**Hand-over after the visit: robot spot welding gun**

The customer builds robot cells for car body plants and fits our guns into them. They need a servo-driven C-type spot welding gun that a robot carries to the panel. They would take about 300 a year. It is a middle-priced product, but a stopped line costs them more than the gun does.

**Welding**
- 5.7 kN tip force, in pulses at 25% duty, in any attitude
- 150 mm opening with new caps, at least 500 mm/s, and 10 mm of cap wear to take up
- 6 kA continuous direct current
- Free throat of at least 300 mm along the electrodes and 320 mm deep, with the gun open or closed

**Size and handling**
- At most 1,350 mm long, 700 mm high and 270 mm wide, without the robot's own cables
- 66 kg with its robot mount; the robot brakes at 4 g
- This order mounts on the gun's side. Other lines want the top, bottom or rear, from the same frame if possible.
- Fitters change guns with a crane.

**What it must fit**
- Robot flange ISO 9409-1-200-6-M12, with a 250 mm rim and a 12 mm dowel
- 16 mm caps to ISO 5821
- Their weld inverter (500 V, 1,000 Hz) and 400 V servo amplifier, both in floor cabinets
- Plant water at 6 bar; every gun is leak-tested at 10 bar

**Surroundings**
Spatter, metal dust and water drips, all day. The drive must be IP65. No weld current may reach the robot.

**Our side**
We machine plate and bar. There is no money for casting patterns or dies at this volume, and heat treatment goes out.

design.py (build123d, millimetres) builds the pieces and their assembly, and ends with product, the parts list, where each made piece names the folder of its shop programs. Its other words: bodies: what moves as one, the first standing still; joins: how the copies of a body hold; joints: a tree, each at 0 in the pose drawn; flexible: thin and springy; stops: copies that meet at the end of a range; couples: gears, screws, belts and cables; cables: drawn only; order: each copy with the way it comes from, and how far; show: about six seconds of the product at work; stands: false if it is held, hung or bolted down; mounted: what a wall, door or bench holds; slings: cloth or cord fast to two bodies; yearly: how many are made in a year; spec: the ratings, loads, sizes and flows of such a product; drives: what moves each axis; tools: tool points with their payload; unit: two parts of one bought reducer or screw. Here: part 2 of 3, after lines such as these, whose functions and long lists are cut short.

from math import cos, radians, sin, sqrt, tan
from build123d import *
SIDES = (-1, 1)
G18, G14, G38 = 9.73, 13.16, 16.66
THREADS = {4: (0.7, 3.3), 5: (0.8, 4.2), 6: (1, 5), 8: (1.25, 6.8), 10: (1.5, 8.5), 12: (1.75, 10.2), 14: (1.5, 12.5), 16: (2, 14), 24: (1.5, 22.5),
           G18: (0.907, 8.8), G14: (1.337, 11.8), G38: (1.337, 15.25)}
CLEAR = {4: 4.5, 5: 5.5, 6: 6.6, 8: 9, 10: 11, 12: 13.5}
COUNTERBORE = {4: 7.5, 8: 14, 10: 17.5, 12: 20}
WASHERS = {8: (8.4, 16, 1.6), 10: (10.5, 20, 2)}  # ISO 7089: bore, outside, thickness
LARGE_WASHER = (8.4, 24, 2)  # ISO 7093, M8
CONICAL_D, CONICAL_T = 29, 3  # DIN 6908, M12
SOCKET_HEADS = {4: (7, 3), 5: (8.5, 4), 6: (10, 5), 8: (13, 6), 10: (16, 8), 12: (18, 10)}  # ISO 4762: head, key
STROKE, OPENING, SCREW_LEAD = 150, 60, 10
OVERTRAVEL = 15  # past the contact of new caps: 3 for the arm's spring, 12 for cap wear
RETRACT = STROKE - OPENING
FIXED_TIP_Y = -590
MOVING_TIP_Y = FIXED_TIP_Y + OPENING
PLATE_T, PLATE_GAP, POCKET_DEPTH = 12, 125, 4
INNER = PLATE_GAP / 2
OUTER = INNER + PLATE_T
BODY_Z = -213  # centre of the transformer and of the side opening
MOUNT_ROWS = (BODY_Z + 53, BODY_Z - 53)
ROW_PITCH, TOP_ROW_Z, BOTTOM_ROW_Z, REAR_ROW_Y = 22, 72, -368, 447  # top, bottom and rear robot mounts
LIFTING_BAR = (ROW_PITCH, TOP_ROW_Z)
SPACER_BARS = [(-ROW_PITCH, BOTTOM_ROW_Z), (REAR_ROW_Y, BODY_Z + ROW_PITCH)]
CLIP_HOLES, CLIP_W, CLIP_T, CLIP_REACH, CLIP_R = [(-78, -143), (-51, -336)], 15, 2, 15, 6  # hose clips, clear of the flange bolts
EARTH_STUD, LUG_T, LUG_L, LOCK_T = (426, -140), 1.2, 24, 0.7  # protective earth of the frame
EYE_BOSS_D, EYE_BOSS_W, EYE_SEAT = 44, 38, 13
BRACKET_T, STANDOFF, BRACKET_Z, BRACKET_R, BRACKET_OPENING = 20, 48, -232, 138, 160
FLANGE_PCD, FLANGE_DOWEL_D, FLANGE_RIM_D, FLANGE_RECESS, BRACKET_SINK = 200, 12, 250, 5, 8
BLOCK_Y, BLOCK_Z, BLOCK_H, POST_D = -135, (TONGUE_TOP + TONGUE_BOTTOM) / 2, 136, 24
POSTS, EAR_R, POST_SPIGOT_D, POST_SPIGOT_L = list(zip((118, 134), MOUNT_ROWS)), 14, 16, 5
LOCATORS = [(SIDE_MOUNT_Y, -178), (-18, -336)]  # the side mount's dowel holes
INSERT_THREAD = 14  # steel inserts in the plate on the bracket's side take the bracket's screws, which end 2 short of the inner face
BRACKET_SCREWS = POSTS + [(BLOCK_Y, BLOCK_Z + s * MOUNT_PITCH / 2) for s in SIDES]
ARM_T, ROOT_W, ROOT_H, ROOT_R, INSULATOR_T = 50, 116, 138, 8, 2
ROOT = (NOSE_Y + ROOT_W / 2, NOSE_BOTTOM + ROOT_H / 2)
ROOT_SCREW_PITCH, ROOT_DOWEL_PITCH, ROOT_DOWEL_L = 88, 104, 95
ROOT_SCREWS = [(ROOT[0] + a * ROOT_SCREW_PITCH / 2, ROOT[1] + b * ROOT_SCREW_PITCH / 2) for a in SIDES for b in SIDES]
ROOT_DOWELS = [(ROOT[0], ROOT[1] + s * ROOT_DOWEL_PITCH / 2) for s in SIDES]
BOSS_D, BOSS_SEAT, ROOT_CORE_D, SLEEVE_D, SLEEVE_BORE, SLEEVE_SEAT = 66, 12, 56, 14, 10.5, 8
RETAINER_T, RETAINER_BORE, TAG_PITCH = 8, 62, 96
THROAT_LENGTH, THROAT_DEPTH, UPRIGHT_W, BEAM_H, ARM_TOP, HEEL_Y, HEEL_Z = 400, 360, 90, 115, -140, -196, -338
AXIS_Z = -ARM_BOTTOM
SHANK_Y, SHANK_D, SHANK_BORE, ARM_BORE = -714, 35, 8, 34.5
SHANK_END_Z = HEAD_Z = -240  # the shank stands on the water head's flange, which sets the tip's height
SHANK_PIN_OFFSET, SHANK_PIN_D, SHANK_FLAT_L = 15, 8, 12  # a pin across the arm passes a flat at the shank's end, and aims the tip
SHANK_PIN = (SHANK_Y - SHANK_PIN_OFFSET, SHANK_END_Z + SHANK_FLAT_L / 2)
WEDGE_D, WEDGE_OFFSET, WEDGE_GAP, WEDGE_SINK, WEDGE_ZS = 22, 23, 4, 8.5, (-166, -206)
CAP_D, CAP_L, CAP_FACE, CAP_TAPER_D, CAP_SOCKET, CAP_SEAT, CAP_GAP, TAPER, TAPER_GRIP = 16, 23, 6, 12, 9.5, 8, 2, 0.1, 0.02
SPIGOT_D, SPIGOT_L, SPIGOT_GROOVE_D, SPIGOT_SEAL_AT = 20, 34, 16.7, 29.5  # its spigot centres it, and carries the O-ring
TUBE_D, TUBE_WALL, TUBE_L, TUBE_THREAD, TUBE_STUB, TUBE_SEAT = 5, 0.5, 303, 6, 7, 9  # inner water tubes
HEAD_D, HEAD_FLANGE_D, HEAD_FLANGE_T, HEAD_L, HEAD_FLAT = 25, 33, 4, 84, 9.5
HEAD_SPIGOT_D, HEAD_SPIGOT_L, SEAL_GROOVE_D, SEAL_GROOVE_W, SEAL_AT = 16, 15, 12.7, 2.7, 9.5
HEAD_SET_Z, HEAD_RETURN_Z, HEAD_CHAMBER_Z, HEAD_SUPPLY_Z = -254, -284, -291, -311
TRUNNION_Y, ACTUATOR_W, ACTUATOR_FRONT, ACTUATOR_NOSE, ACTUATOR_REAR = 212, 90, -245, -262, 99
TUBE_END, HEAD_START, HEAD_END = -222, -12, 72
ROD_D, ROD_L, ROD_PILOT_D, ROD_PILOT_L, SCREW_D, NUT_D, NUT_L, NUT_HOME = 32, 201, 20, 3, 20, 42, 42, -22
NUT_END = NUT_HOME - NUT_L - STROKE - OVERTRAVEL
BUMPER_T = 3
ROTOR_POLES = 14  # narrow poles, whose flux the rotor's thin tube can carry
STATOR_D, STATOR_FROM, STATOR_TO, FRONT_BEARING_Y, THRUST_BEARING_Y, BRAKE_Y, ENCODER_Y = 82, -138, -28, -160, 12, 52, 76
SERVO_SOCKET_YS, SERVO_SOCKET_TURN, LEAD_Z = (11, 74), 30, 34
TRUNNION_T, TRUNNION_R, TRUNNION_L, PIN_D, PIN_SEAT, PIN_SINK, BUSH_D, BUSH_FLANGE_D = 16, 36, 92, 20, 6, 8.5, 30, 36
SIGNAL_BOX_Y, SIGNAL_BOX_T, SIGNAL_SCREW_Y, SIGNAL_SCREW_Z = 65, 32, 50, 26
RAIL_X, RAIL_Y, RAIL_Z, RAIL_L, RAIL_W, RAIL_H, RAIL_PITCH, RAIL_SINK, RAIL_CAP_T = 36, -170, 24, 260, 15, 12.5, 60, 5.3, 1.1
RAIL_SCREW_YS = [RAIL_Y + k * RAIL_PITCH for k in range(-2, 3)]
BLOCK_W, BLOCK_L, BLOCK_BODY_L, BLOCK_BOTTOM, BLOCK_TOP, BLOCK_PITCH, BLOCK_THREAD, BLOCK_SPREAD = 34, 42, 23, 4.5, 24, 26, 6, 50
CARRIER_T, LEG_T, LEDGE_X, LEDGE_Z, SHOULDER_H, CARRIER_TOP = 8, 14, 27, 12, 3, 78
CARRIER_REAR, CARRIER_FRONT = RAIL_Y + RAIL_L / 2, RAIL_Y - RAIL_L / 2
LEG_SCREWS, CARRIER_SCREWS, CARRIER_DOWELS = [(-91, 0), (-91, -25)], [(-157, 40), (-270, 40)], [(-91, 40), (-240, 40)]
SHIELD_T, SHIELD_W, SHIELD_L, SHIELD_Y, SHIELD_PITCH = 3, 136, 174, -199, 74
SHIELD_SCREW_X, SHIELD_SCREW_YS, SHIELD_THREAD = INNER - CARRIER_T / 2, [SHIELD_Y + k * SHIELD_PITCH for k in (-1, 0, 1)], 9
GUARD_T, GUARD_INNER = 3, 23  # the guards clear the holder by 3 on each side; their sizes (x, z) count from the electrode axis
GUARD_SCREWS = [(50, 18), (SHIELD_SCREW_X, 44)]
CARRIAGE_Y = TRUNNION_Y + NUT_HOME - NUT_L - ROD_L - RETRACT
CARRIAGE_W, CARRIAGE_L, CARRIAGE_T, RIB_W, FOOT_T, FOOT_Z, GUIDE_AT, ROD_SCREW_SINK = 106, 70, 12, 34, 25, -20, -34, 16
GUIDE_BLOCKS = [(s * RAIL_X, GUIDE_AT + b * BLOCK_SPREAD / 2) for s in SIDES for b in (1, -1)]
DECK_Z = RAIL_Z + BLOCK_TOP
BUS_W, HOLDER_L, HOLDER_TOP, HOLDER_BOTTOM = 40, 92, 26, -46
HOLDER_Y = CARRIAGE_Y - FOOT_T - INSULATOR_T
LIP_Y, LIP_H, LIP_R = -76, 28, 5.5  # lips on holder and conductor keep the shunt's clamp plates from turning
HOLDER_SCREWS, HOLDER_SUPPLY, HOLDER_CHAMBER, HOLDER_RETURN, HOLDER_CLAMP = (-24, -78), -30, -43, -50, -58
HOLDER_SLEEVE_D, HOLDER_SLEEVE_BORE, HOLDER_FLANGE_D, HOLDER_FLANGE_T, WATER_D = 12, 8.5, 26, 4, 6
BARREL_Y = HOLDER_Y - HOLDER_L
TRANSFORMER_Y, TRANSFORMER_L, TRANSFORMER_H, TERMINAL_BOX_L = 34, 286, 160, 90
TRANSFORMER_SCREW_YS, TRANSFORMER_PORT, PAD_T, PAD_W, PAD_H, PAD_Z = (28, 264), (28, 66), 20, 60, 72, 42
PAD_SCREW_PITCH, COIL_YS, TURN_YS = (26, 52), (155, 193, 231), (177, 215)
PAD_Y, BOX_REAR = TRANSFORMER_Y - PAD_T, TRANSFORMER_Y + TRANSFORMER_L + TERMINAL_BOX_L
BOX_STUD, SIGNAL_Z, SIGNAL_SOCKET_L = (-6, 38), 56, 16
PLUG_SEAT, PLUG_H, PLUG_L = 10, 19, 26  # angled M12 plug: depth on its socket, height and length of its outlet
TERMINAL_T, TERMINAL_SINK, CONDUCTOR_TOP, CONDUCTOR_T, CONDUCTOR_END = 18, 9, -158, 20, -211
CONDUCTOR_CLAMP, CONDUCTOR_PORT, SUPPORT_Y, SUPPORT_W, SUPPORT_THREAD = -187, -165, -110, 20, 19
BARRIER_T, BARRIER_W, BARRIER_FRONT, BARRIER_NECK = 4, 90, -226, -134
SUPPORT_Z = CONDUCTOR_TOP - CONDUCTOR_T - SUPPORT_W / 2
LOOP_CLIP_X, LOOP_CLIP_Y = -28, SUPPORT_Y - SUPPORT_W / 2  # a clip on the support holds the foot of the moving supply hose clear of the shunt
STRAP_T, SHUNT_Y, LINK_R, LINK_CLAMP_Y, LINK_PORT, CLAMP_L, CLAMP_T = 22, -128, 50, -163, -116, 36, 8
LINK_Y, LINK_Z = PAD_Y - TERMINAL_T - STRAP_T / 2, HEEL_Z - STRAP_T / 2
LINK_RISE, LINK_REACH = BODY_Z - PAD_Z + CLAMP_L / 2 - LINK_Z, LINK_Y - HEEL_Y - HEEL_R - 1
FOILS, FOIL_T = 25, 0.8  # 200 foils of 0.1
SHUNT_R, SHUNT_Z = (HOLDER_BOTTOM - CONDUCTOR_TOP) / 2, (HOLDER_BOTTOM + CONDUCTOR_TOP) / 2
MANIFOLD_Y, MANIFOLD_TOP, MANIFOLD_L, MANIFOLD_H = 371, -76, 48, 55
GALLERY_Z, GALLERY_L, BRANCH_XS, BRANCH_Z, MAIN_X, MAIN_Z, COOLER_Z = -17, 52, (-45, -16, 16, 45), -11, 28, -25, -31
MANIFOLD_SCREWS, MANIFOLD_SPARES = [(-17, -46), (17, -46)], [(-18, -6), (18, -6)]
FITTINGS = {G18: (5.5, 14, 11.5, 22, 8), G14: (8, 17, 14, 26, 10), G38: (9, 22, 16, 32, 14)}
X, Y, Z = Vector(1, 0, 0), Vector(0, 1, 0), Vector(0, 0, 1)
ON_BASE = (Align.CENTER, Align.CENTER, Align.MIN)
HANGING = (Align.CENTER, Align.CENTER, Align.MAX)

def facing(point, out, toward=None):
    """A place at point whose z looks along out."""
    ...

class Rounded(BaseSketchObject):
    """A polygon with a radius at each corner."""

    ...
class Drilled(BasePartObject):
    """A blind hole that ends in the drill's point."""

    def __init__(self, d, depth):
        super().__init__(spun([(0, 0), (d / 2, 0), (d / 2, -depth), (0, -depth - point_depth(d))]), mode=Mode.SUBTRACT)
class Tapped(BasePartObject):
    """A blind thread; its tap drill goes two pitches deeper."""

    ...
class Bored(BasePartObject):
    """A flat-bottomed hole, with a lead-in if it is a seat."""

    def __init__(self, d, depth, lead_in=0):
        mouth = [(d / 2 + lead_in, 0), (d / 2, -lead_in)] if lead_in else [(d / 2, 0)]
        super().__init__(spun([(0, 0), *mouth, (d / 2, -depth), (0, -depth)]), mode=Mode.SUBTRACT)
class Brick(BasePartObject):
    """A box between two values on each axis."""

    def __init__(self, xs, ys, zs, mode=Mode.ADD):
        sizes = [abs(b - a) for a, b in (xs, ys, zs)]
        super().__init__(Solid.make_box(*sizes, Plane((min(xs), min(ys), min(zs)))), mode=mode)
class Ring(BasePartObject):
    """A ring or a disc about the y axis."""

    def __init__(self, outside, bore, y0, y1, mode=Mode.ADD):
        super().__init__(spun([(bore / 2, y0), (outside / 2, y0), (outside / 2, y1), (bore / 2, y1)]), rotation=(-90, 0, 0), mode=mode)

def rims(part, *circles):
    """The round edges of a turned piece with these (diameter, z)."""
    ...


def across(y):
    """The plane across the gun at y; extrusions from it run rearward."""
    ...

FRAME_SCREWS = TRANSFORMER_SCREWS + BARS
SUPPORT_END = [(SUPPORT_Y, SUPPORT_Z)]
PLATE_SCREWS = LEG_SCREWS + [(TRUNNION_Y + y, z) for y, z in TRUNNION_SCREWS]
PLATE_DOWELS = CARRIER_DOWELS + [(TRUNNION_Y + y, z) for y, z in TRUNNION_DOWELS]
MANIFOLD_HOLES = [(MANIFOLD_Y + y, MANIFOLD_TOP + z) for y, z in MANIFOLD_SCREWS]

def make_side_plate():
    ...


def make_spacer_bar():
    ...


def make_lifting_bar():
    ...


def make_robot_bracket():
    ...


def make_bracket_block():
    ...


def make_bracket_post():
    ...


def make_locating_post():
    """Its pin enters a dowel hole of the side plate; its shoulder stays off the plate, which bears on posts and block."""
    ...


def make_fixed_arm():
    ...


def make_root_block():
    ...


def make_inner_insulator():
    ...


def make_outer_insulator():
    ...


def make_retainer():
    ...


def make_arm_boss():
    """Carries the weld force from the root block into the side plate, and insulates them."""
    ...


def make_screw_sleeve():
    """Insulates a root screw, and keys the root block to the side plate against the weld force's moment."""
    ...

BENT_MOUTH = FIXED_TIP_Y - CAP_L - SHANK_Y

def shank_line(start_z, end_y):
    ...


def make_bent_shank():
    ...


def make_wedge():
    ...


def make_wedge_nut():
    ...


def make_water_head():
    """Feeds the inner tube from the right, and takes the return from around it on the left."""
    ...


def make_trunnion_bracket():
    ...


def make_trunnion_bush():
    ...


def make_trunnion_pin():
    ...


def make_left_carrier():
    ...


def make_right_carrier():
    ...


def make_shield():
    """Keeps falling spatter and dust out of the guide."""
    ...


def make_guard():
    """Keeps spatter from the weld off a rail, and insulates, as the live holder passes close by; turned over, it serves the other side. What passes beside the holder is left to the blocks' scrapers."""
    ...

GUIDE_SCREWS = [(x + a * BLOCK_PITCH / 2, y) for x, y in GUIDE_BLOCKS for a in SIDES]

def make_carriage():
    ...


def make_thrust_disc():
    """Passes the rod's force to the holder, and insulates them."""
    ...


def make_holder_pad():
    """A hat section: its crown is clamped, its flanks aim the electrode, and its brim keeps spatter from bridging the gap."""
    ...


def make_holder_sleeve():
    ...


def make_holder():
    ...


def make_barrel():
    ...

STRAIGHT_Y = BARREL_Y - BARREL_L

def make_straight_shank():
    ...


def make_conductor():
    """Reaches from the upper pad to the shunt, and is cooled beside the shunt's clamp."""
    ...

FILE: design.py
def make_terminal():
    with BuildPart() as terminal:
        with BuildSketch():
            RectangleRounded(PAD_W, PAD_H, 2)
        extrude(amount=-TERMINAL_T)
        with GridLocations(*PAD_SCREW_PITCH, 2, 2):
            CounterBoreHole(CLEAR[8] / 2, COUNTERBORE[8] / 2, TERMINAL_SINK)
        Hole(12 / 2)  # M12 thread
    return terminal.part


def make_rigid_link():
    """Reaches from the lower pad to the arm's heel, and is cooled beside the heel by the arm's return water."""
    with BuildPart() as link:
        with BuildLine() as line:
            FilletPolyline((0, LINK_RISE), (0, 0), (-LINK_REACH, 0), radius=LINK_R)
        with BuildSketch(Plane((0, LINK_RISE, 0), x_dir=X, z_dir=-Y)):
            Rectangle(STRAP_T, BUS_W)
        sweep(path=line.wire())
        with Locations(facing((-STRAP_T / 2, LINK_RISE - CLAMP_L / 2, 0), -X), facing((LINK_CLAMP_Y - LINK_Y, STRAP_T / 2, 0), Y)):
            Bored(CLEAR[12], STRAP_T)
        with Locations((LINK_PORT - LINK_Y, 0)):
            Hole(THREADS[G18][1] / 2)
        with Locations(*[facing((LINK_PORT - LINK_Y, 0, s * BUS_W / 2), s * Z) for s in SIDES]):
            Bored(G18, 7)
    return link.part


def make_clamp_plate():
    with BuildPart() as clamp:
        with BuildSketch():
            RectangleRounded(CLAMP_L, BUS_W, 2)
            Circle(CLEAR[12] / 2, mode=Mode.SUBTRACT)
        extrude(amount=CLAMP_T)
    return clamp.part


def make_conductor_support():
    with BuildPart() as support:
        Box(PLATE_GAP, SUPPORT_W, SUPPORT_W)
        with Locations((0, 0, SUPPORT_W / 2)):  # seat of the barrier's tail
            Box(BUS_W, SUPPORT_W, BARRIER_T, align=HANGING, mode=Mode.SUBTRACT)
        Hole(CLEAR[8] / 2)
        with Locations(*[facing(s * INNER * X, s * X) for s in SIDES]):
            Tapped(8, SUPPORT_THREAD)
        with Locations(facing((LOOP_CLIP_X, -SUPPORT_W / 2, 0), -Y)):  # M6 thread
            Bored(6, SUPPORT_W)
    return support.part


def make_pole_barrier():
    """Lies under the conductor and stands out beyond it, so that no spatter or dropped cap shorts it to the arm's root."""
    tail = BUS_W / 2 - 0.1
    half = [(tail, SUPPORT_Y + SUPPORT_W / 2 + 2, 2), (tail, BARRIER_NECK, 6), (BARRIER_W / 2, BARRIER_NECK, 6), (BARRIER_W / 2, BARRIER_FRONT, 6)]
    with BuildPart() as barrier:
        with BuildSketch():
            Rounded(half + [(-x, y, r) for x, y, r in reversed(half)])
        extrude(amount=BARRIER_T)
        with Locations((0, SUPPORT_Y)):
            Hole(CLEAR[8] / 2)
    return barrier.part


def make_manifold():
    with BuildPart() as manifold:
        Box(PLATE_GAP, MANIFOLD_L, MANIFOLD_H, align=HANGING)
        with Locations(*[facing((s * INNER, 0, GALLERY_Z), s * X) for s in SIDES]):
            Bored(G14, 10)
            Drilled(THREADS[G14][1], GALLERY_L)
        for thread, way, places in ((G18, -1, [(x, BRANCH_Z) for x in BRANCH_XS]), (G14, -1, [(s * MAIN_X, COOLER_Z) for s in SIDES]),
                                    (G38, 1, [(s * MAIN_X, MAIN_Z) for s in SIDES])):
            with Locations(*[facing((x, way * MANIFOLD_L / 2, z), way * Y) for x, z in places]):
                Bored(thread, FITTINGS[thread][0] + 2.5)
                Drilled(THREADS[thread][1], MANIFOLD_L / 2 + 1)
        for thread, depth, places in ((6, 15, MANIFOLD_SCREWS), (4, 6, MANIFOLD_SPARES)):
            with Locations(*[facing((s * INNER, y, z), s * X) for s in SIDES for y, z in places]):
                Tapped(thread, depth)
    return manifold.part


# ---------------------------------------------------------------- bought: roller screw servo actuator

def make_actuator_tube():
    with BuildPart() as tube:
        with BuildSketch(across(TUBE_END)) as section:
            Rectangle(ACTUATOR_W, ACTUATOR_W)
            chamfer(section.vertices(), 22)
            Circle(STATOR_D / 2, mode=Mode.SUBTRACT)
        extrude(amount=HEAD_START - TUBE_END)
        Brick((-23, 23), (TUBE_END, HEAD_START), (-ACTUATOR_W / 2, -ACTUATOR_W / 2 - 7))  # rib along its underside
        with BuildSketch(Plane((0, TUBE_END + 75, -ACTUATOR_W / 2 - 7), z_dir=-Z, x_dir=X)):  # two screw heads in the rib
            with GridLocations(0, 60, 1, 2):
                Circle(5)
                RegularPolygon(2, 6, major_radius=False, mode=Mode.SUBTRACT)
        extrude(amount=2)
        Ring(STATOR_D, 65, FRONT_BEARING_Y, FRONT_BEARING_Y + 7)
        Ring(STATOR_D, 60, FRONT_BEARING_Y - 3, FRONT_BEARING_Y)
    return tube.part


def make_actuator_nose():
    with BuildPart() as nose:
        with BuildSketch(across(ACTUATOR_FRONT)):
            RectangleRounded(ACTUATOR_W, ACTUATOR_W, 6)
        extrude(amount=TUBE_END - ACTUATOR_FRONT)
        with BuildSketch(across(ACTUATOR_FRONT)):  # heads of its four tie screws
            with GridLocations(72, 72, 2, 2):
                Circle(5)
                RegularPolygon(2.5, 6, major_radius=False, mode=Mode.SUBTRACT)
        extrude(amount=-4)
        Ring(50, 0, ACTUATOR_NOSE, ACTUATOR_FRONT)
        for d, y0, y1 in ((ROD_D + 1, ACTUATOR_NOSE, TUBE_END), (38, -252, TUBE_END), (42, -260, -254), (NUT_D + 2, NUT_END - BUMPER_T, TUBE_END)):
            Ring(d, 0, y0, y1, mode=Mode.SUBTRACT)
    return nose.part


def make_actuator_head():
    half = ACTUATOR_W / 2
    with BuildPart() as head:
        with BuildSketch(across(HEAD_START)):
            Rectangle(ACTUATOR_W, ACTUATOR_W)
            with GridLocations(ACTUATOR_W, ACTUATOR_W, 2, 2):
                Rectangle(16, 16, mode=Mode.SUBTRACT)
        extrude(amount=ACTUATOR_REAR - 4 - HEAD_START)
        for d, y0 in ((40, HEAD_START), (47, THRUST_BEARING_Y), (56, THRUST_BEARING_Y + 28), (70, BRAKE_Y), (80, HEAD_END)):
            Ring(d, 0, y0, ACTUATOR_REAR, mode=Mode.SUBTRACT)
        Brick((-7, 7), (HEAD_START, HEAD_END), (LEAD_Z - 7, LEAD_Z + 7), mode=Mode.SUBTRACT)  # way for the leads
        with Locations(*[(0, y, half) for y in SERVO_SOCKET_YS]):
            Bored(18, half - LEAD_Z)
        with Locations(*[facing(s * half * X, s * X) for s in SIDES]):
            Bored(PIN_D, PIN_SEAT)
            Bored(8, PIN_SEAT + 13)
        with Locations(*[facing((half, SIGNAL_SCREW_Y, s * SIGNAL_SCREW_Z), X) for s in SIDES]):
            Bored(5, 10)
    return head.part


def make_actuator_cover():
    with BuildPart() as cover:
        with BuildSketch(across(ACTUATOR_REAR - 4)):
            Rectangle(ACTUATOR_W, ACTUATOR_W)
            with GridLocations(ACTUATOR_W, ACTUATOR_W, 2, 2):
                Rectangle(16, 16, mode=Mode.SUBTRACT)
        extrude(amount=4)
        with BuildSketch(across(ACTUATOR_REAR)):  # heads of its four screws
            with GridLocations(62, 62, 2, 2):
                Circle(3.5)
                RegularPolygon(1.5, 6, major_radius=False, mode=Mode.SUBTRACT)
        extrude(amount=3)
    return cover.part


def make_servo_socket():
    """Angled M23 socket that swivels on its flange."""
    with BuildPart() as socket:
        with BuildSketch():
            RectangleRounded(34, 34, 2)
        extrude(amount=2)
        with BuildSketch():
            RectangleRounded(28, 28, 3)
        extrude(amount=8)
        with BuildSketch(Plane.XY.offset(8)):  # heads of its four screws
            with GridLocations(21, 21, 2, 2):
                Circle(2.5)
                RegularPolygon(1, 6, major_radius=False, mode=Mode.SUBTRACT)
        extrude(amount=2)
        Cylinder(12, 40, align=ON_BASE)
        fillet(socket.edges().sort_by(Axis.Z)[-1], 4)
        with Locations(facing(27 * Z, X * sin(radians(SERVO_SOCKET_TURN)) - Y * cos(radians(SERVO_SOCKET_TURN)))):
            Cylinder(12.5, 24, align=ON_BASE)
            Cylinder(11.5, 42, align=ON_BASE)
            with Locations((0, 0, 27)):  # collar behind the coupling thread
                Cylinder(12.5, 3)
            with Locations((0, 0, 42)):
                Bored(19, 14)
        with Locations(facing((0, 0, 0), -Z)):
            Bored(18, 30)
    return socket.part


def make_stator():
    with BuildPart() as stator:
        Ring(STATOR_D, 57.5, STATOR_FROM, STATOR_TO)
        Ring(STATOR_D - 4, 60, STATOR_FROM - 11, STATOR_TO + 11)  # end windings
    return stator.part


def make_rotor():
    """A tube with bonded magnets that surrounds the nut and turns the screw."""
    with BuildPart() as rotor:
        Ring(50, NUT_D + 2, FRONT_BEARING_Y, NUT_HOME + 3)
        Ring(50, SCREW_D, NUT_HOME + 3, HEAD_START - 2)
        Ring(27, SCREW_D, HEAD_START - 2, THRUST_BEARING_Y)
        with BuildSketch(across(STATOR_FROM)):
            Circle(28)
            Circle(25, mode=Mode.SUBTRACT)
            with PolarLocations(28, ROTOR_POLES):
                Rectangle(8, 3, mode=Mode.SUBTRACT)
        extrude(amount=STATOR_TO - STATOR_FROM)
    return rotor.part


def make_roller_screw():
    with BuildPart() as screw:
        Ring(SCREW_D, 0, NUT_END, HEAD_END + 2)
        Ring(10, 0, HEAD_END, ENCODER_Y + 10)
    return screw.part


def make_roller_nut():
    with BuildPart() as nut:
        Ring(NUT_D, 33, -NUT_L, 0)
        for y in (-NUT_L, -4):  # roller cages
            Ring(NUT_D, SCREW_D + 1, y, y + 4)
        with BuildSketch(across(-NUT_L)):
            with PolarLocations(13.4, 9):
                Circle(3.3)
        extrude(amount=NUT_L)
    return nut.part


def make_thrust_rod():
    with BuildPart() as rod:
        Ring(ROD_D, 0, -ROD_L, 0)
        Ring(ROD_PILOT_D - 0.06, 0, -ROD_L - ROD_PILOT_L + 0.5, -ROD_L)
        Ring(SCREW_D + 2, 0, -STROKE - OVERTRAVEL - 3, 0, mode=Mode.SUBTRACT)
        Ring(12, 0, -ROD_L - ROD_PILOT_L, -ROD_L + 25, mode=Mode.SUBTRACT)
    return rod.part


def make_ring(outside, bore, width):
    with BuildPart() as ring:
        Ring(outside, bore, 0, width)
    return ring.part


def make_inner_ring(bore, outside, width, rows=1):
    """The inner ring and balls of a bearing, or of a matched pair."""
    mean, ball = (bore + outside) / 2, 0.3 * (outside - bore)
    with BuildPart() as ring:
        Ring(mean - 0.6 * ball, bore, 0, rows * width)
        with Locations(*[across((k + 0.5) * width) for k in range(rows)]):
            with PolarLocations(mean / 2, 12):
                Sphere(ball / 2)
    return ring.part


def make_outer_ring(bore, outside, width, rows=1):
    mean, ball = (bore + outside) / 2, 0.3 * (outside - bore)
    with BuildPart() as ring:
        Ring(outside, mean + 0.6 * ball, 0, rows * width)
        with Locations(*[across((k + 0.5) * width) for k in range(rows)]):
            Torus(mean / 2, ball / 2 + 0.05, mode=Mode.SUBTRACT)
    return ring.part


def make_brake():
    """Magnet body and pressure plate, with the friction disc's room between them."""
    with BuildPart() as brake:
        Ring(70, 30, 0, 19)
        Ring(56, 0, 11, 15.2, mode=Mode.SUBTRACT)
        Brick((-7, 7), (0, 19), (LEAD_Z - 5, LEAD_Z + 7), mode=Mode.SUBTRACT)
    return brake.part


def make_brake_disc():
    with BuildPart() as disc:
        Ring(28, SCREW_D, 6, 18)
        Ring(54, SCREW_D, 11.1, 15.1)
    return disc.part


def make_encoder():
    with BuildPart() as encoder:
        Ring(48, 0, 0, 13)
        Ring(42, 0, 3, 11, mode=Mode.SUBTRACT)
        Ring(12, 0, 0, 3, mode=Mode.SUBTRACT)
        Brick((-39, 39), (0, 2), (-6, 6))  # torque arm
        Ring(80, 76, HEAD_END - ENCODER_Y, 2)
        Ring(12, 0, 0, 3, mode=Mode.SUBTRACT)
        Brick((-7, 7), (HEAD_END - ENCODER_Y, 2), (LEAD_Z, LEAD_Z + 7), mode=Mode.SUBTRACT)
    return encoder.part


def make_encoder_board():
    with BuildPart() as board:
        Ring(44, 0, 0, 1.6)
        Brick((-6, 6), (1.6, 3), (-10, 2))
        Brick((-7, 7), (1.6, 5), (12, 18))  # lead socket
    return board.part


# ---------------------------------------------------------------- bought: transformer with rectifier

def make_transformer_case():
    top = TRANSFORMER_H / 2
    with BuildPart() as case:
        with BuildSketch(across(0)):
            RectangleRounded(PLATE_GAP, TRANSFORMER_H, 3)
        extrude(amount=TRANSFORMER_L)
        for xs, ys, zs in (((-57, 57), (8, 278), (-40, 40)), ((-40, 40), (8, 278), (-64, 64)), ((-40, 40), (130, 278), (-72, 72)),
                           ((-16, 16), (0, 8), (-63, 61)), ((-57, 57), (278, TRANSFORMER_L), (-36, 36))):
            Brick(xs, ys, zs, mode=Mode.SUBTRACT)
        with Locations(*[facing((s * INNER, y, z - BODY_Z), s * X) for s in SIDES for y in TRANSFORMER_SCREW_YS for z in MOUNT_ROWS]):
            Bored(10, 19)
        with Locations(*[(s * TRANSFORMER_PORT[0], TRANSFORMER_PORT[1], top) for s in SIDES]):
            Bored(G14, 11)
            Bored(8, 16)
    return case.part


def make_core():
    with BuildPart() as core:
        with BuildSketch(Plane.YZ):
            with Locations((203.5, 0)):
                RectangleRounded(135, 144, 16)
                with GridLocations(0, 72, 1, 2):
                    Rectangle(99, 36, mode=Mode.SUBTRACT)
        extrude(amount=26, both=True)
    return core.part


def coil_section():
    with BuildSketch(mode=Mode.PRIVATE) as section:
        RectangleRounded(100, 100, 35)
        Rectangle(54, 36, mode=Mode.SUBTRACT)
    return section.sketch


def make_primary_coil():
    with BuildPart() as coil:
        extrude(across(0) * coil_section(), amount=21)
    return coil.part


def make_secondary():
    """Two cooled turns; their ends go to the diodes' cooling blocks, and their centre tap is the lower pad."""
    with BuildPart() as secondary:
        for s, y in zip(SIDES, TURN_YS):
            extrude(across(y) * coil_section(), amount=15)
            Brick((s * 49, s * 56), (y, y + 15), (-15, 15))
            Brick((s * 51, s * 56), (95, y + 15), (-15, 15))
            Brick((s * 38, s * 56), (95, 110), (-15, 15))
            Brick((s * 20, s * 38), (30, 110), (-52, 64))
            Brick((28, 38), (y, y + 15), (-62, -38))
            with Locations((s * TRANSFORMER_PORT[0], TRANSFORMER_PORT[1], 64)):
                Bored(8, 112)
        with Locations(facing((-TRANSFORMER_PORT[0], TRANSFORMER_PORT[1], -42), -X)):
            Bored(7, 2 * TRANSFORMER_PORT[0])
        Brick((28, 38), (10, TURN_YS[1] + 15), (-62, -54))
        Brick((-15, 38), (10, 24), (-62, -54))
        Brick((-15, 15), (-1, 11), (-62, -32))
        add(pad(-1))
    return secondary.part


def pad(s):
    with BuildPart(mode=Mode.PRIVATE) as block:
        Brick((-PAD_W / 2, PAD_W / 2), (-PAD_T, -1), (s * PAD_Z - PAD_H / 2, s * PAD_Z + PAD_H / 2))
        with Locations(facing((0, -PAD_T, s * PAD_Z), -Y, X)):
            with GridLocations(*PAD_SCREW_PITCH, 2, 2):
                Bored(8, PAD_T - 1)
    return block.part


def make_rectifier_block():
    """Lies between the two diodes, and ends in the upper pad."""
    with BuildPart() as block:
        Brick((-12, 12), (-1, 104), (-22, 40))
        add(pad(1))
    return block.part


def make_diode():
    with BuildPart() as diode:
        Cylinder(25, 8)
        Cylinder(29, 5)
    return diode.part


def make_rectifier_hose():
    with BuildPart() as hose:
        Cylinder(6, 40)
        Hole(3.5)
    return hose.part


def make_current_coil():
    with BuildPart() as coil:
        with BuildSketch(across(0)):
            RectangleRounded(36, 74, 6)
            Rectangle(24, 62, mode=Mode.SUBTRACT)
        extrude(amount=8)
    return coil.part


def make_thermal_switch():
    with BuildPart() as switch:
        Cylinder(7, 6, align=ON_BASE)
    return switch.part


def make_terminal_box():
    """With an earth stud inside for the supply, and one outside for the frame."""
    with BuildPart() as box:
        with BuildSketch(across(0)):
            RectangleRounded(PLATE_GAP - 3, TRANSFORMER_H - 6, 8)
        extrude(amount=TERMINAL_BOX_L)
        fillet(box.faces().sort_by(Axis.Y)[-1].edges(), 5)
        with BuildSketch(across(0)):
            RectangleRounded(PLATE_GAP - 9, TRANSFORMER_H - 12, 5)
        extrude(amount=TERMINAL_BOX_L - 5, mode=Mode.SUBTRACT)
        with BuildSketch(across(TERMINAL_BOX_L - 12)):  # seam of its lid
            Rectangle(PLATE_GAP, TRANSFORMER_H)
            RectangleRounded(PLATE_GAP - 5, TRANSFORMER_H - 8, 7, mode=Mode.SUBTRACT)
        extrude(amount=1, mode=Mode.SUBTRACT)
        with BuildSketch(across(TERMINAL_BOX_L)):  # heads of the lid's four screws
            with GridLocations(PLATE_GAP - 25, TRANSFORMER_H - 28, 2, 2):
                Circle(4.25)
                RegularPolygon(2, 6, major_radius=False, mode=Mode.SUBTRACT)
        extrude(amount=3)
        with Locations(facing((0, 20, -TRANSFORMER_H / 2 + 5), Z), facing((BOX_STUD[0], TERMINAL_BOX_L - 2, BOX_STUD[1]), Y)):
            Cylinder(4, 16, align=ON_BASE)
    return box.part


def make_weld_socket():
    with BuildPart() as socket:
        with BuildSketch(across(0)):
            RectangleRounded(96, 38, 8)
        extrude(amount=36)
        with Locations(*[facing((x, 36, 0), Y) for x in (-30, 0, 30)]):
            Bored(22, 24)
            with Locations((0, 0, -24)):
                Cylinder(4, 20, align=ON_BASE)
    return socket.part


def make_signal_socket():
    with BuildPart() as socket:
        with BuildSketch():
            RegularPolygon(8.5, 6, major_radius=False)
        extrude(amount=4)
        Cylinder(6, SIGNAL_SOCKET_L, align=ON_BASE)
    return socket.part


# ---------------------------------------------------------------- bought: guide, shunt, caps, fittings, sensors

def rail_section(play):
    half = RAIL_W / 2 + play
    right = [(half, 0), (half, 5.5 + play), (half - 1.5, 7 + play), (half - 1.5, 8.5 - play), (half, 10 - play), (half, RAIL_H + play)]
    return right + [(-x, z) for x, z in reversed(right)]


def make_rail():
    with BuildPart() as rail:
        with BuildSketch(Plane.XZ):
            Polygon(*rail_section(0), align=None)
        extrude(amount=RAIL_L / 2, both=True)
        with Locations(*[(0, y - RAIL_Y, RAIL_H) for y in RAIL_SCREW_YS]):
            CounterBoreHole(CLEAR[4] / 2, COUNTERBORE[4] / 2, RAIL_SINK)
    return rail.part


def make_rail_cap():
    with BuildPart() as cap:
        Cylinder(COUNTERBORE[4] / 2, RAIL_CAP_T, align=HANGING)
    return cap.part


def make_guide_block():
    with BuildPart() as block:
        # Steel body, end caps with wipers, and metal scrapers
        for length, inset in ((BLOCK_BODY_L, 0), (BLOCK_L - 2, 0.5), (BLOCK_L, 1.5)):
            Brick((inset - BLOCK_W / 2, BLOCK_W / 2 - inset), (-length / 2, length / 2), (BLOCK_BOTTOM, BLOCK_TOP - 2 * inset))
        with BuildSketch(Plane.XZ):
            Polygon(*rail_section(0.04), align=None)
        extrude(amount=BLOCK_L, both=True, mode=Mode.SUBTRACT)
        with Locations((0, 0, BLOCK_TOP)):
            with GridLocations(BLOCK_PITCH, 0, 2, 1):
                Bored(4, BLOCK_THREAD)
    return block.part


def make_shunt():
    """A loop of copper foils with solid, press-welded ends; it rolls as the holder moves."""
    upper, lower = HOLDER_Y + HOLDER_CLAMP - SHUNT_Y, CONDUCTOR_CLAMP - SHUNT_Y
    step = (STRAP_T - FOIL_T) / (FOILS - 1)
    with BuildPart() as shunt:
        with BuildSketch():
            for r in (SHUNT_R - k * step for k in range(FOILS)):
                for edge, mode in ((r, Mode.ADD), (r - FOIL_T, Mode.SUBTRACT)):
                    Rounded([(upper, edge, 0), (edge, edge, edge - 0.01), (edge, -edge, edge - 0.01), (upper, -edge, 0)], mode=mode)
            with Locations(((upper + lower) / 2, -SHUNT_R)):
                Rectangle(lower - upper, 2 * SHUNT_R, mode=Mode.SUBTRACT)
            with Locations((upper + LIP_R / 2, SHUNT_R - STRAP_T / 2), (lower + LIP_R / 2, STRAP_T / 2 - SHUNT_R)):
                Rectangle(CLAMP_L - LIP_R, STRAP_T)
        extrude(amount=BUS_W / 2, both=True)
        with Locations(facing((upper, SHUNT_R, 0), Y), facing((lower, -SHUNT_R, 0), -Y)):
            Bored(CLEAR[12], STRAP_T)
    return shunt.part


def make_cap():
    r, depth = CAP_D / 2, CAP_SOCKET
    dome = sqrt(r ** 2 - (CAP_FACE / 2) ** 2)
    with BuildPart() as cap:
        with Locations((0, 0, -dome)):
            Sphere(r)
            Cylinder(r, CAP_L - dome, align=HANGING)
        split(bisect_by=Plane.XY, keep=Keep.BOTTOM)
        with Locations(facing(-CAP_L * Z, -Z)):
            Cone((CAP_TAPER_D - TAPER * depth) / 2, CAP_TAPER_D / 2, depth, align=HANGING, mode=Mode.SUBTRACT)
            Drilled(SHANK_BORE, depth + 4)
    return cap.part


def tube_end():
    """The brass screw end that is crimped to a water tube."""
    with BuildPart(mode=Mode.PRIVATE) as end:
        Cylinder(TUBE_THREAD / 2, TUBE_STUB, align=HANGING)
        Cylinder(3.7, 2, align=ON_BASE)
        Hole(TUBE_D / 2 - TUBE_WALL)
    return end.part


def make_inner_tube():
    with BuildPart() as tube:
        Cylinder(TUBE_D / 2, TUBE_L, align=ON_BASE)
        Hole(TUBE_D / 2 - TUBE_WALL)
        add(tube_end())
    return tube.part


def make_bent_tube():
    with BuildPart() as tube:
        with BuildSketch(Plane.XY.offset(HEAD_CHAMBER_Z)):
            Circle(TUBE_D / 2)
            Circle(TUBE_D / 2 - TUBE_WALL, mode=Mode.SUBTRACT)
        sweep(path=shank_line(HEAD_CHAMBER_Z, BENT_MOUTH + CAP_SEAT + 1))
        with Locations((0, 0, HEAD_CHAMBER_Z)):
            add(tube_end())
    return tube.part


def make_fitting(thread):
    stub, flats, _, length, hose = FITTINGS[thread]
    with BuildPart() as fitting:
        Cylinder(thread / 2, stub, align=HANGING)
        with BuildSketch():
            RegularPolygon(flats / 2, 6, major_radius=False)
        extrude(amount=length / 2)
        Cylinder(flats / 2 - 0.5, length - 3, align=ON_BASE)
        Cylinder(hose / 2 + 1.5, length, align=ON_BASE)  # release collet
        Hole(hose / 2 - 1)
        with Locations((0, 0, length)):
            Bored(hose, length / 2)
    return fitting.part


def make_elbow(thread):
    """Push-in elbow that swivels on its threaded stub."""
    stub, flats, height, length, hose = FITTINGS[thread]
    with BuildPart() as elbow:
        Cylinder(thread / 2, stub, align=HANGING)
        with BuildSketch():
            RegularPolygon(flats / 2, 6, major_radius=False)
        extrude(amount=4)
        Cylinder(flats / 2 - 1, height + flats / 2 - 1, align=ON_BASE)
        fillet(elbow.edges().sort_by(Axis.Z)[-1], 3)
        with Locations(facing((length, 0, height), X)):
            Cylinder(flats / 2 - 1.5, length, align=HANGING)
            Cylinder(flats / 2 - 0.5, length / 2 + 2, align=HANGING)
            Bored(hose, length / 2)
            Bored(hose - 3, length)
        with Locations(facing(-stub * Z, -Z)):
            Bored(hose - 2, stub + height + 2)
    return elbow.part


def make_banjo():
    """Push-in elbow on a hollow bolt, which a 5 mm hexagon key tightens from the top."""
    stub, flats, height, length, hose = FITTINGS[G18]
    top = height + 8.5
    with BuildPart() as banjo:
        Cylinder(G18 / 2, stub, align=HANGING)
        Cylinder(flats / 2, top - 2.5, align=ON_BASE)
        Cylinder(flats / 2 - 0.5, top, align=ON_BASE)
        with BuildSketch(Plane.XY.offset(top)):
            RegularPolygon(2.5, 6, major_radius=False)
        extrude(amount=-4, mode=Mode.SUBTRACT)
        with Locations(facing((length, 0, height), X)):
            Cylinder(flats / 2 - 1.5, length, align=HANGING)
            Cylinder(flats / 2 - 0.5, length / 2 + 2, align=HANGING)
            Bored(hose, length / 2)
            Bored(hose - 3, length)
        with Locations(facing(-stub * Z, -Z)):
            Bored(hose - 2, stub + height + 3)
    return banjo.part


def make_plug():
    with BuildPart() as plug:
        Cylinder(G14 / 2, 8, align=HANGING)
        Cylinder(8.5, 2, align=ON_BASE)
        with BuildSketch(Plane.XY.offset(2)):
            RegularPolygon(3, 6, major_radius=False)
        extrude(amount=-6, mode=Mode.SUBTRACT)
    return plug.part


def make_signal_box():
    """Takes the transformer's sensor lead, whose plug is drawn with it; its M23 socket goes to the robot, and the M12 socket is spare."""
    with BuildPart() as box:
        with BuildSketch():
            RectangleRounded(50, 70, 5)
        extrude(amount=SIGNAL_BOX_T)
        fillet(box.faces().sort_by(Axis.Z)[-1].edges(), 2)
        for d, length, z in ((25, 40, -16), (15, 20, 16)):
            with Locations((9, z, SIGNAL_BOX_T)):
                Cylinder(d / 2 - 2, length, align=ON_BASE)
                with Locations((0, 0, length)):
                    Cylinder(d / 2, length / 2, align=HANGING)
                    Bored(d - 6, length / 3)
        with Locations(facing((25, -16, SIGNAL_BOX_T / 2), X)):
            Cylinder(7, 14, align=ON_BASE)
        with Locations(*[(SIGNAL_SCREW_Y - SIGNAL_BOX_Y, s * SIGNAL_SCREW_Z) for s in SIDES]):
            Hole(CLEAR[5] / 2)
    return box.part


def make_eye_bolt():
    """DIN 580 M16."""
    with BuildPart() as eye:
        Cylinder(16 / 2, 27, align=HANGING)
        Cone(35 / 2, 9, 13, align=ON_BASE)
        with Locations(facing(32 * Z, X, Z)):
            Torus(24.5, 7)
    return eye.part


def make_hose_clip():
    with BuildPart() as clip:
        with BuildSketch(Plane.XZ):
            with Locations((CLIP_REACH, 0)):
                Rectangle(CLIP_REACH + CLIP_W / 2, CLIP_T, align=(Align.MAX, Align.MIN))
            with Locations((CLIP_REACH, CLIP_R)):
                Circle(CLIP_R)
                Circle(FITTINGS[G18][4] / 2, mode=Mode.SUBTRACT)
        extrude(amount=CLIP_W / 2, both=True)
        Hole(6.4 / 2)
    return clip.part


def make_sensor_plug():
    with BuildPart() as plug:
        Cylinder(7.5, PLUG_H + 7, align=ON_BASE)
        fillet(plug.edges().sort_by(Axis.Z)[-1], 3)
        with Locations(facing(PLUG_H * Z, X)):
            Cylinder(5, PLUG_L, align=ON_BASE)
        with Locations(facing((0, 0, 0), -Z)):
            Bored(12, PLUG_SEAT)
    return plug.part


def make_earth_lug():
    with BuildPart() as lug:
        with BuildSketch():
            Circle(5.5)
            Rectangle(LUG_L / 2 + 2, 6, align=(Align.MIN, Align.CENTER))
            Circle(6.5 / 2, mode=Mode.SUBTRACT)
        extrude(amount=LUG_T)
        with Locations(facing((LUG_L, 0, 4), X)):
            Cylinder(4, LUG_L / 2, align=HANGING)
            Bored(6, LUG_L / 3)
    return lug.part


def make_o_ring(bore):
    with BuildPart() as ring:
        Torus(bore / 2 + 1, 1)
    return ring.part


# ---------------------------------------------------------------- bought: fasteners

def make_socket_screw(d, length):
    head, key = SOCKET_HEADS[d]
    with BuildPart() as screw:
        Cylinder(d / 2, length, align=HANGING)
        Cylinder(head / 2, d, align=ON_BASE)
        chamfer(rims(screw.part, (head, d), (d, -length)), min(d / 10, 0.6))
        with BuildSketch(Plane.XY.offset(d)):
            RegularPolygon(key / 2, 6, major_radius=False)
        extrude(amount=-0.55 * d, mode=Mode.SUBTRACT)
    return screw.part

def make_clamp_bolt(length):
    """Its captive conical washer keeps a current joint tight as it heats and cools, and is drawn pressed flat."""
    with BuildPart() as bolt:
        Cylinder(12 / 2, length - CONICAL_T, align=HANGING)
        chamfer(rims(bolt.part, (12, CONICAL_T - length)), 0.6)
        Cylinder(CONICAL_D / 2, CONICAL_T, align=ON_BASE)
        with BuildSketch(Plane.XY.offset(CONICAL_T)):
            RegularPolygon(9, 6, major_radius=False)
        extrude(amount=7.5)
    return bolt.part


def make_button_screw():
    with BuildPart() as screw:
        Cylinder(4 / 2, 10, align=HANGING)
        Cylinder(3.8, 2.2, align=ON_BASE)
        fillet(rims(screw.part, (7.6, 2.2)), 1.8)
        with BuildSketch(Plane.XY.offset(2.2)):
            RegularPolygon(1.25, 6, major_radius=False)
        extrude(amount=-1.3, mode=Mode.SUBTRACT)
    return screw.part


def make_set_screw():
    with BuildPart() as screw:
        Cylinder(5 / 2, 12, align=HANGING)
        chamfer(rims(screw.part, (5, -12)), 0.6)
        with BuildSketch():
            RegularPolygon(1.25, 6, major_radius=False)
        extrude(amount=-4, mode=Mode.SUBTRACT)
    return screw.part


def make_thread_insert():
    with BuildPart() as insert:
        Cylinder(INSERT_THREAD / 2, PLATE_T, align=HANGING)
        Hole(10 / 2)
    return insert.part


def make_washer(bore, outside, thickness):
    with BuildPart() as washer:
        Cylinder(outside / 2, thickness, align=ON_BASE)
        Hole(bore / 2)
    return washer.part


def make_lock_washer():
    with BuildPart() as washer:
        with BuildSketch():
            Circle(11 / 2)
            Circle(6.4 / 2, mode=Mode.SUBTRACT)
            with PolarLocations(11 / 2, 8):
                Rectangle(2, 1.5, mode=Mode.SUBTRACT)
        extrude(amount=LOCK_T)
    return washer.part


def make_dowel(d, length):
    with BuildPart() as dowel:
        Cylinder(d / 2, length, align=ON_BASE)
        chamfer(dowel.edges().filter_by(GeomType.CIRCLE), d / 10)
    return dowel.part


# ---------------------------------------------------------------- assembly

def spot(x, y, z):
    return [x, y, z + AXIS_Z]


def at(x, y, z, out=Z, toward=None):
    return facing(spot(x, y, z), out, toward or (X if abs(out.X) < 0.5 else Y))


def upright(x=0, y=0, z=0):
    """The place of a flat piece that stands like the side plates."""
    return at(x, y, z, X)


def both_sides(x, places=((0, 0),)):
    return [at(s * x, y, z, s * X) for s in SIDES for y, z in places]


def in_actuator(y=0):
    return at(0, TRUNNION_Y + y, 0)


def in_transformer(x=0, y=0, z=0, out=Z):
    return at(x, TRANSFORMER_Y + y, BODY_Z + z, out)


def on_manifold(x, way, z):
    return at(x, MANIFOLD_Y + way * MANIFOLD_L / 2, MANIFOLD_TOP + z, way * Y)


def pad_screws(s, proud):
    return [at(a * PAD_SCREW_PITCH[0] / 2, PAD_Y - proud, BODY_Z + s * PAD_Z + b * PAD_SCREW_PITCH[1] / 2, -Y) for a in SIDES for b in SIDES]


def each(places, piece):
    return [place * piece for place in places]


WASHER_8, WASHER_10 = WASHERS[8][2], WASHERS[10][2]
RETAINER_X = OUTER + INSULATOR_T
BRACKET_X = OUTER + STANDOFF + BRACKET_T
DECK_TOP = DECK_Z + CARRIAGE_T
CONDUCTOR_Z = CONDUCTOR_TOP - CONDUCTOR_T / 2
NUT_Y = NUT_HOME - RETRACT
CLIPS = [at(x, *hole, X, -Y) for x in (-INNER, OUTER) for hole in CLIP_HOLES]
LOOP_CLIP = at(LOOP_CLIP_X, LOOP_CLIP_Y, SUPPORT_Z, -Y, -X)
CLAMPS = [at(0, PAD_Y - TERMINAL_T - STRAP_T, BODY_Z - PAD_Z, -Y, Z), at(0, CONDUCTOR_CLAMP, CONDUCTOR_TOP + STRAP_T, Z, Y),
          at(0, HOLDER_Y + HOLDER_CLAMP, HOLDER_BOTTOM - STRAP_T, -Z, Y), at(0, LINK_CLAMP_Y, HEEL_Z - STRAP_T, -Z, Y)]

if __name__ == "__main__":
    elbow = make_elbow(G18)
    assembly = Compound(children=[
        *each([upright(s * (INNER + PLATE_T / 2)) for s in SIDES], make_side_plate()),  # Side plate
        *each([upright(0, *place) for place in SPACER_BARS], make_spacer_bar()),  # Spacer bar
        upright(0, *LIFTING_BAR) * make_lifting_bar(),  # Lifting bar-1
        at(0, LIFTING_BAR[0], TOP_ROW_Z + EYE_SEAT) * make_eye_bolt(),  # Eye bolt-1
        *each(both_sides(OUTER, FRAME_SCREWS), make_washer(*WASHERS[10])),  # Frame washer
        *each(both_sides(OUTER + WASHER_10, FRAME_SCREWS), make_socket_screw(10, 30)),  # Frame screw
        *each(both_sides(OUTER, PLATE_SCREWS), make_washer(*WASHERS[8])),  # Plate washer
        *each(both_sides(OUTER + WASHER_8, PLATE_SCREWS), make_socket_screw(8, 25)),  # Plate screw
        *each(both_sides(OUTER, SUPPORT_END), make_washer(*WASHERS[8])),  # End washer
        *each(both_sides(OUTER + WASHER_8, SUPPORT_END), make_socket_screw(8, 30)),  # End screw
        *each(both_sides(OUTER - 20, PLATE_DOWELS), make_dowel(8, 20)),  # Plate dowel
        at(-INNER, *EARTH_STUD, X, -Z) * make_earth_lug(),  # Earth lug-1
        at(LUG_T - INNER, *EARTH_STUD, X) * make_lock_washer(),  # Lock washer-1
        at(LUG_T + LOCK_T - INNER, *EARTH_STUD, X) * make_socket_screw(6, 12),  # Earth screw-1
        *each([*CLIPS, LOOP_CLIP], make_hose_clip()),  # Hose clip
        *each([place * Pos(Z=CLIP_T) for place in CLIPS], make_socket_screw(6, 12)),  # Clip screw
        LOOP_CLIP * Pos(Z=CLIP_T) * make_socket_screw(6, 20),  # Loop clip screw-1
        *each([upright(OUTER, *place) for place in BRACKET_SCREWS], make_thread_insert()),  # Thread insert
        upright(BRACKET_X) * make_robot_bracket(),  # Robot bracket-1
        upright(OUTER, BLOCK_Y, BLOCK_Z) * make_bracket_block(),  # Bracket block-1
        *each([upright(OUTER, *place) for place in POSTS], make_bracket_post()),  # Bracket post
        *each([upright(OUTER, *place) for place in LOCATORS], make_locating_post()),  # Locating post
        *each([upright(BRACKET_X - BRACKET_SINK, *place) for place in BRACKET_SCREWS], make_socket_screw(10, 70)),  # Bracket screw

        upright() * make_fixed_arm(),  # Fixed arm-1
        *each([upright(-ROOT_DOWEL_L / 2, *place) for place in ROOT_DOWELS], make_dowel(10, ROOT_DOWEL_L)),  # Root dowel
        *each(both_sides(INNER - INSULATOR_T, [ROOT]), make_root_block()),  # Root block
        *each(both_sides(INNER - INSULATOR_T, [ROOT]), make_inner_insulator()),  # Inner insulator
        *each(both_sides(INNER - INSULATOR_T - BOSS_SEAT, [ROOT]), make_arm_boss()),  # Arm boss
        *each(both_sides(INNER - INSULATOR_T - SLEEVE_SEAT, ROOT_SCREWS), make_screw_sleeve()),  # Screw sleeve
        *each(both_sides(OUTER, [ROOT]), make_outer_insulator()),  # Outer insulator
        *each(both_sides(RETAINER_X, [ROOT]), make_retainer()),  # Retainer
        *each(both_sides(RETAINER_X + RETAINER_T, ROOT_SCREWS), make_washer(*WASHERS[10])),  # Retainer washer
        *each(both_sides(RETAINER_X + RETAINER_T + WASHER_10, ROOT_SCREWS), make_socket_screw(10, 80)),  # Retainer screw
        at(0, SHANK_Y, 0) * make_bent_shank(),  # Bent shank-1
        at(0, SHANK_Y, 0) * make_bent_tube(),  # Bent tube-1
        at(0, SHANK_Y, HEAD_Z) * make_water_head(),  # Water head-1
        at(0, SHANK_Y, HEAD_Z + SEAL_AT) * make_o_ring(12),  # O-ring-1
        upright(-ARM_T / 2, *SHANK_PIN) * make_dowel(SHANK_PIN_D, ARM_T),  # Shank pin-1
        upright(HEAD_FLAT + 12, SHANK_Y, HEAD_SET_Z) * make_set_screw(),  # Set screw-1
        *each([at(0, SHANK_Y - WEDGE_OFFSET, z, X) for z in WEDGE_ZS], make_wedge()),  # Wedge
        *each([at(0, SHANK_Y - WEDGE_OFFSET, z, -X) for z in WEDGE_ZS], make_wedge_nut()),  # Wedge nut
        *each([at(ARM_T / 2 - WEDGE_SINK, SHANK_Y - WEDGE_OFFSET, z, X) for z in WEDGE_ZS], make_socket_screw(8, 40)),  # Wedge screw
        *each([at(s * HEAD_FLAT, SHANK_Y, z, s * X, -Z) for s, z in zip(SIDES, (HEAD_RETURN_Z, HEAD_SUPPLY_Z))], make_banjo()),  # Arm elbow
        *each([at(0, FIXED_TIP_Y, 0, Y), at(0, MOVING_TIP_Y, 0, -Y)], make_cap()),  # Cap

        *each(both_sides(INNER - TRUNNION_T, [(TRUNNION_Y, 0)]), make_trunnion_bracket()),  # Trunnion bracket
        *each(both_sides(INNER - TRUNNION_T, [(TRUNNION_Y, 0)]), make_trunnion_bush()),  # Trunnion bush
        *each(both_sides(INNER, [(TRUNNION_Y, 0)]), make_trunnion_pin()),  # Trunnion pin
        *each(both_sides(INNER - PIN_SINK, [(TRUNNION_Y, 0)]), make_socket_screw(8, 25)),  # Trunnion screw
        in_actuator() * make_actuator_head(),  # Actuator head-1
        in_actuator() * make_actuator_tube(),  # Actuator tube-1
        in_actuator() * make_actuator_nose(),  # Actuator nose-1
        in_actuator() * make_actuator_cover(),  # Actuator cover-1
        *each([at(0, TRUNNION_Y + y, ACTUATOR_W / 2) for y in SERVO_SOCKET_YS], make_servo_socket()),  # Servo socket
        in_actuator() * make_stator(),  # Stator-1
        in_actuator() * make_rotor(),  # Rotor-1
        in_actuator() * make_roller_screw(),  # Roller screw-1
        in_actuator(NUT_Y) * make_roller_nut(),  # Roller nut-1
        in_actuator(NUT_Y - NUT_L) * make_thrust_rod(),  # Thrust rod-1
        in_actuator(-252) * make_ring(38, ROD_D + 0.08, 20),  # Rod bush-1
        in_actuator(-260) * make_ring(42, ROD_D, 6),  # Rod seal-1
        *each([in_actuator(NUT_END - BUMPER_T), in_actuator(NUT_HOME)], make_ring(NUT_D, ROD_D + 2, BUMPER_T)),  # Bumper
        in_actuator(THRUST_BEARING_Y) * make_inner_ring(20, 47, 14, rows=2),  # Thrust bearing inner-1
        in_actuator(THRUST_BEARING_Y) * make_outer_ring(20, 47, 14, rows=2),  # Thrust bearing outer-1
        in_actuator(THRUST_BEARING_Y + 28) * make_ring(28, SCREW_D, 10),  # Shaft nut-1
        in_actuator(THRUST_BEARING_Y + 28) * make_ring(56, 40, 8),  # Bearing ring nut-1
        in_actuator(FRONT_BEARING_Y) * make_inner_ring(50, 65, 7),  # Rotor bearing inner-1
        in_actuator(FRONT_BEARING_Y) * make_outer_ring(50, 65, 7),  # Rotor bearing outer-1
        in_actuator(BRAKE_Y) * make_brake(),  # Brake-1
        in_actuator(BRAKE_Y) * make_brake_disc(),  # Brake disc-1
        in_actuator(ENCODER_Y) * make_encoder(),  # Encoder-1
        in_actuator(ENCODER_Y + 6) * make_ring(38, 10, 2),  # Encoder disc-1
        in_actuator(ENCODER_Y + 13) * make_encoder_board(),  # Encoder board-1
        upright(ACTUATOR_W / 2, TRUNNION_Y + SIGNAL_BOX_Y) * make_signal_box(),  # Signal box-1
        *each([upright(ACTUATOR_W / 2 + SIGNAL_BOX_T, TRUNNION_Y + SIGNAL_SCREW_Y, s * SIGNAL_SCREW_Z) for s in SIDES], make_socket_screw(5, 40)),  # Box screw

        upright(-INNER) * make_left_carrier(),  # Left carrier-1
        upright(INNER) * make_right_carrier(),  # Right carrier-1
        *each(both_sides(OUTER, CARRIER_SCREWS), make_socket_screw(6, 20)),  # Carrier screw
        *each([at(s * RAIL_X, RAIL_Y, RAIL_Z) for s in SIDES], make_rail()),  # Rail
        *each([at(s * RAIL_X, y, RAIL_Z + RAIL_H - RAIL_SINK) for s in SIDES for y in RAIL_SCREW_YS], make_socket_screw(4, 16)),  # Rail screw
        *each([at(s * RAIL_X, y, RAIL_Z + RAIL_H) for s in SIDES for y in RAIL_SCREW_YS], make_rail_cap()),  # Rail cap
        *each([at(x, CARRIAGE_Y + y, RAIL_Z) for x, y in GUIDE_BLOCKS], make_guide_block()),  # Guide block
        at(0, SHIELD_Y, CARRIER_TOP) * make_shield(),  # Shield-1
        *each([at(s * SHIELD_SCREW_X, y, CARRIER_TOP + SHIELD_T) for s in SIDES for y in SHIELD_SCREW_YS], make_button_screw()),  # Shield screw
        *each([at(0, CARRIER_FRONT, 0, -Y), at(0, CARRIER_FRONT - GUARD_T, 0, Y, -X)], make_guard()),  # Guard
        *each([at(s * x, CARRIER_FRONT - GUARD_T, z, -Y) for s in SIDES for x, z in GUARD_SCREWS], make_button_screw()),  # Guard screw
        at(0, CARRIAGE_Y, 0) * make_carriage(),  # Carriage-1
        *each([at(x, CARRIAGE_Y + y, DECK_TOP) for x, y in GUIDE_SCREWS], make_socket_screw(4, 16)),  # Carriage screw
        at(0, CARRIAGE_Y - FOOT_T + ROD_SCREW_SINK, 0, -Y) * make_socket_screw(12, 30),  # Rod screw-1
        at(0, CARRIAGE_Y - FOOT_T, 0, -Y) * make_thrust_disc(),  # Thrust disc-1
        at(0, HOLDER_Y, HOLDER_TOP) * make_holder_pad(),  # Holder pad-1
        *each([at(0, HOLDER_Y + y, DECK_TOP) for y in HOLDER_SCREWS], make_holder_sleeve()),  # Holder sleeve
        *each([at(0, HOLDER_Y + y, DECK_TOP + HOLDER_FLANGE_T) for y in HOLDER_SCREWS], make_washer(*LARGE_WASHER)),  # Holder washer
        *each([at(0, HOLDER_Y + y, DECK_TOP + HOLDER_FLANGE_T + LARGE_WASHER[2]) for y in HOLDER_SCREWS], make_socket_screw(8, 45)),  # Holder screw
        upright(0, HOLDER_Y) * make_holder(),  # Holder-1
        at(0, BARREL_Y, 0, -Y) * make_barrel(),  # Barrel-1
        at(0, BARREL_Y + SPIGOT_SEAL_AT, 0, -Y) * make_o_ring(16),  # Barrel seal-1
        at(0, STRAIGHT_Y, 0, -Y) * make_straight_shank(),  # Straight shank-1
        at(0, HOLDER_Y + HOLDER_CHAMBER, 0, -Y) * make_inner_tube(),  # Inner tube-1
        *each([at(s * BUS_W / 2, HOLDER_Y + y, 0, s * X) for s, y in zip(SIDES, (HOLDER_SUPPLY, HOLDER_RETURN))], elbow),  # Holder elbow

        in_transformer() * make_transformer_case(),  # Transformer case-1
        in_transformer() * make_core(),  # Core-1
        *each([in_transformer(y=y) for y in COIL_YS], make_primary_coil()),  # Primary coil
        in_transformer() * make_secondary(),  # Secondary-1
        in_transformer() * make_rectifier_block(),  # Rectifier block-1
        *each([in_transformer(s * 16, 70, 9, X) for s in SIDES], make_diode()),  # Diode
        in_transformer(0, TRANSFORMER_PORT[1], -42, X) * make_rectifier_hose(),  # Rectifier hose-1
        in_transformer(0, 14, 9) * make_current_coil(),  # Current coil-1
        *each([in_transformer(0, 90, 40), in_transformer(-50, COIL_YS[2] + 10, 0, -X)], make_thermal_switch()),  # Thermal switch
        in_transformer(y=TRANSFORMER_L) * make_terminal_box(),  # Terminal box-1
        in_transformer(0, TRANSFORMER_L + TERMINAL_BOX_L, -30) * make_weld_socket(),  # Weld socket-1
        in_transformer(0, TRANSFORMER_L + TERMINAL_BOX_L, SIGNAL_Z, Y) * make_signal_socket(),  # Signal socket-1
        at(0, BOX_REAR + SIGNAL_SOCKET_L - PLUG_SEAT, BODY_Z + SIGNAL_Z, Y, Z) * make_sensor_plug(),  # Sensor plug-1
        upright() * make_conductor(),  # Conductor-1
        *each(pad_screws(1, TERMINAL_T), make_socket_screw(8, 35)),  # Conductor screw
        at(0, 0, CONDUCTOR_TOP - CONDUCTOR_T - BARRIER_T) * make_pole_barrier(),  # Pole barrier-1
        at(0, SUPPORT_Y, SUPPORT_Z) * make_conductor_support(),  # Conductor support-1
        at(0, SUPPORT_Y, SUPPORT_Z - SUPPORT_W / 2, -Z) * make_washer(*WASHERS[8]),  # Support washer-1
        at(0, SUPPORT_Y, SUPPORT_Z - SUPPORT_W / 2 - WASHER_8, -Z) * make_socket_screw(8, 35),  # Support screw-1
        *each(both_sides(BUS_W / 2, [(CONDUCTOR_PORT, CONDUCTOR_Z)]), elbow),  # Conductor elbow
        at(0, PAD_Y - TERMINAL_T, BODY_Z - PAD_Z, -Y) * make_terminal(),  # Terminal-1
        *each(pad_screws(-1, TERMINAL_T - TERMINAL_SINK), make_socket_screw(8, 25)),  # Terminal screw
        upright(0, LINK_Y, LINK_Z) * make_rigid_link(),  # Rigid link-1
        *each([at(s * BUS_W / 2, LINK_PORT, LINK_Z, s * X, -Z) for s in SIDES], elbow),  # Link elbow
        upright(0, SHUNT_Y, SHUNT_Z) * make_shunt(),  # Shunt-1
        *each(CLAMPS, make_clamp_plate()),  # Clamp plate
        *each([place * Pos(Z=CLAMP_T) for place in CLAMPS[:3]], make_clamp_bolt(50)),  # Clamp bolt
        CLAMPS[3] * Pos(Z=CLAMP_T) * make_clamp_bolt(55),  # Heel bolt-1

        at(0, MANIFOLD_Y, MANIFOLD_TOP) * make_manifold(),  # Manifold-1
        *each(both_sides(OUTER, MANIFOLD_HOLES), make_socket_screw(6, 25)),  # Manifold screw
        *each(both_sides(INNER, [(MANIFOLD_Y, MANIFOLD_TOP + GALLERY_Z)]), make_plug()),  # Gallery plug
        *each([on_manifold(x, -1, BRANCH_Z) for x in BRANCH_XS], make_fitting(G18)),  # Branch fitting
        *each([on_manifold(s * MAIN_X, -1, COOLER_Z) for s in SIDES], make_fitting(G14)),  # Transformer fitting
        *each([on_manifold(s * MAIN_X, 1, MAIN_Z) for s in SIDES], make_fitting(G38)),  # Main fitting
        *each([at(s * TRANSFORMER_PORT[0], TRANSFORMER_Y + TRANSFORMER_PORT[1], BODY_Z + TRANSFORMER_H / 2, Z, Y) for s in SIDES], make_elbow(G14)),  # Transformer elbow
    ])


# ---------------------------------------------------------------- product

def copies(name, *numbers):
    """copies("Rail", 2) gives both rails; copies("Rail screw", 5, 8) the fifth to the eighth."""
    first, last = numbers if len(numbers) == 2 else (1, *numbers)
    return [f"{name}-{k}" for k in range(first, last + 1)]
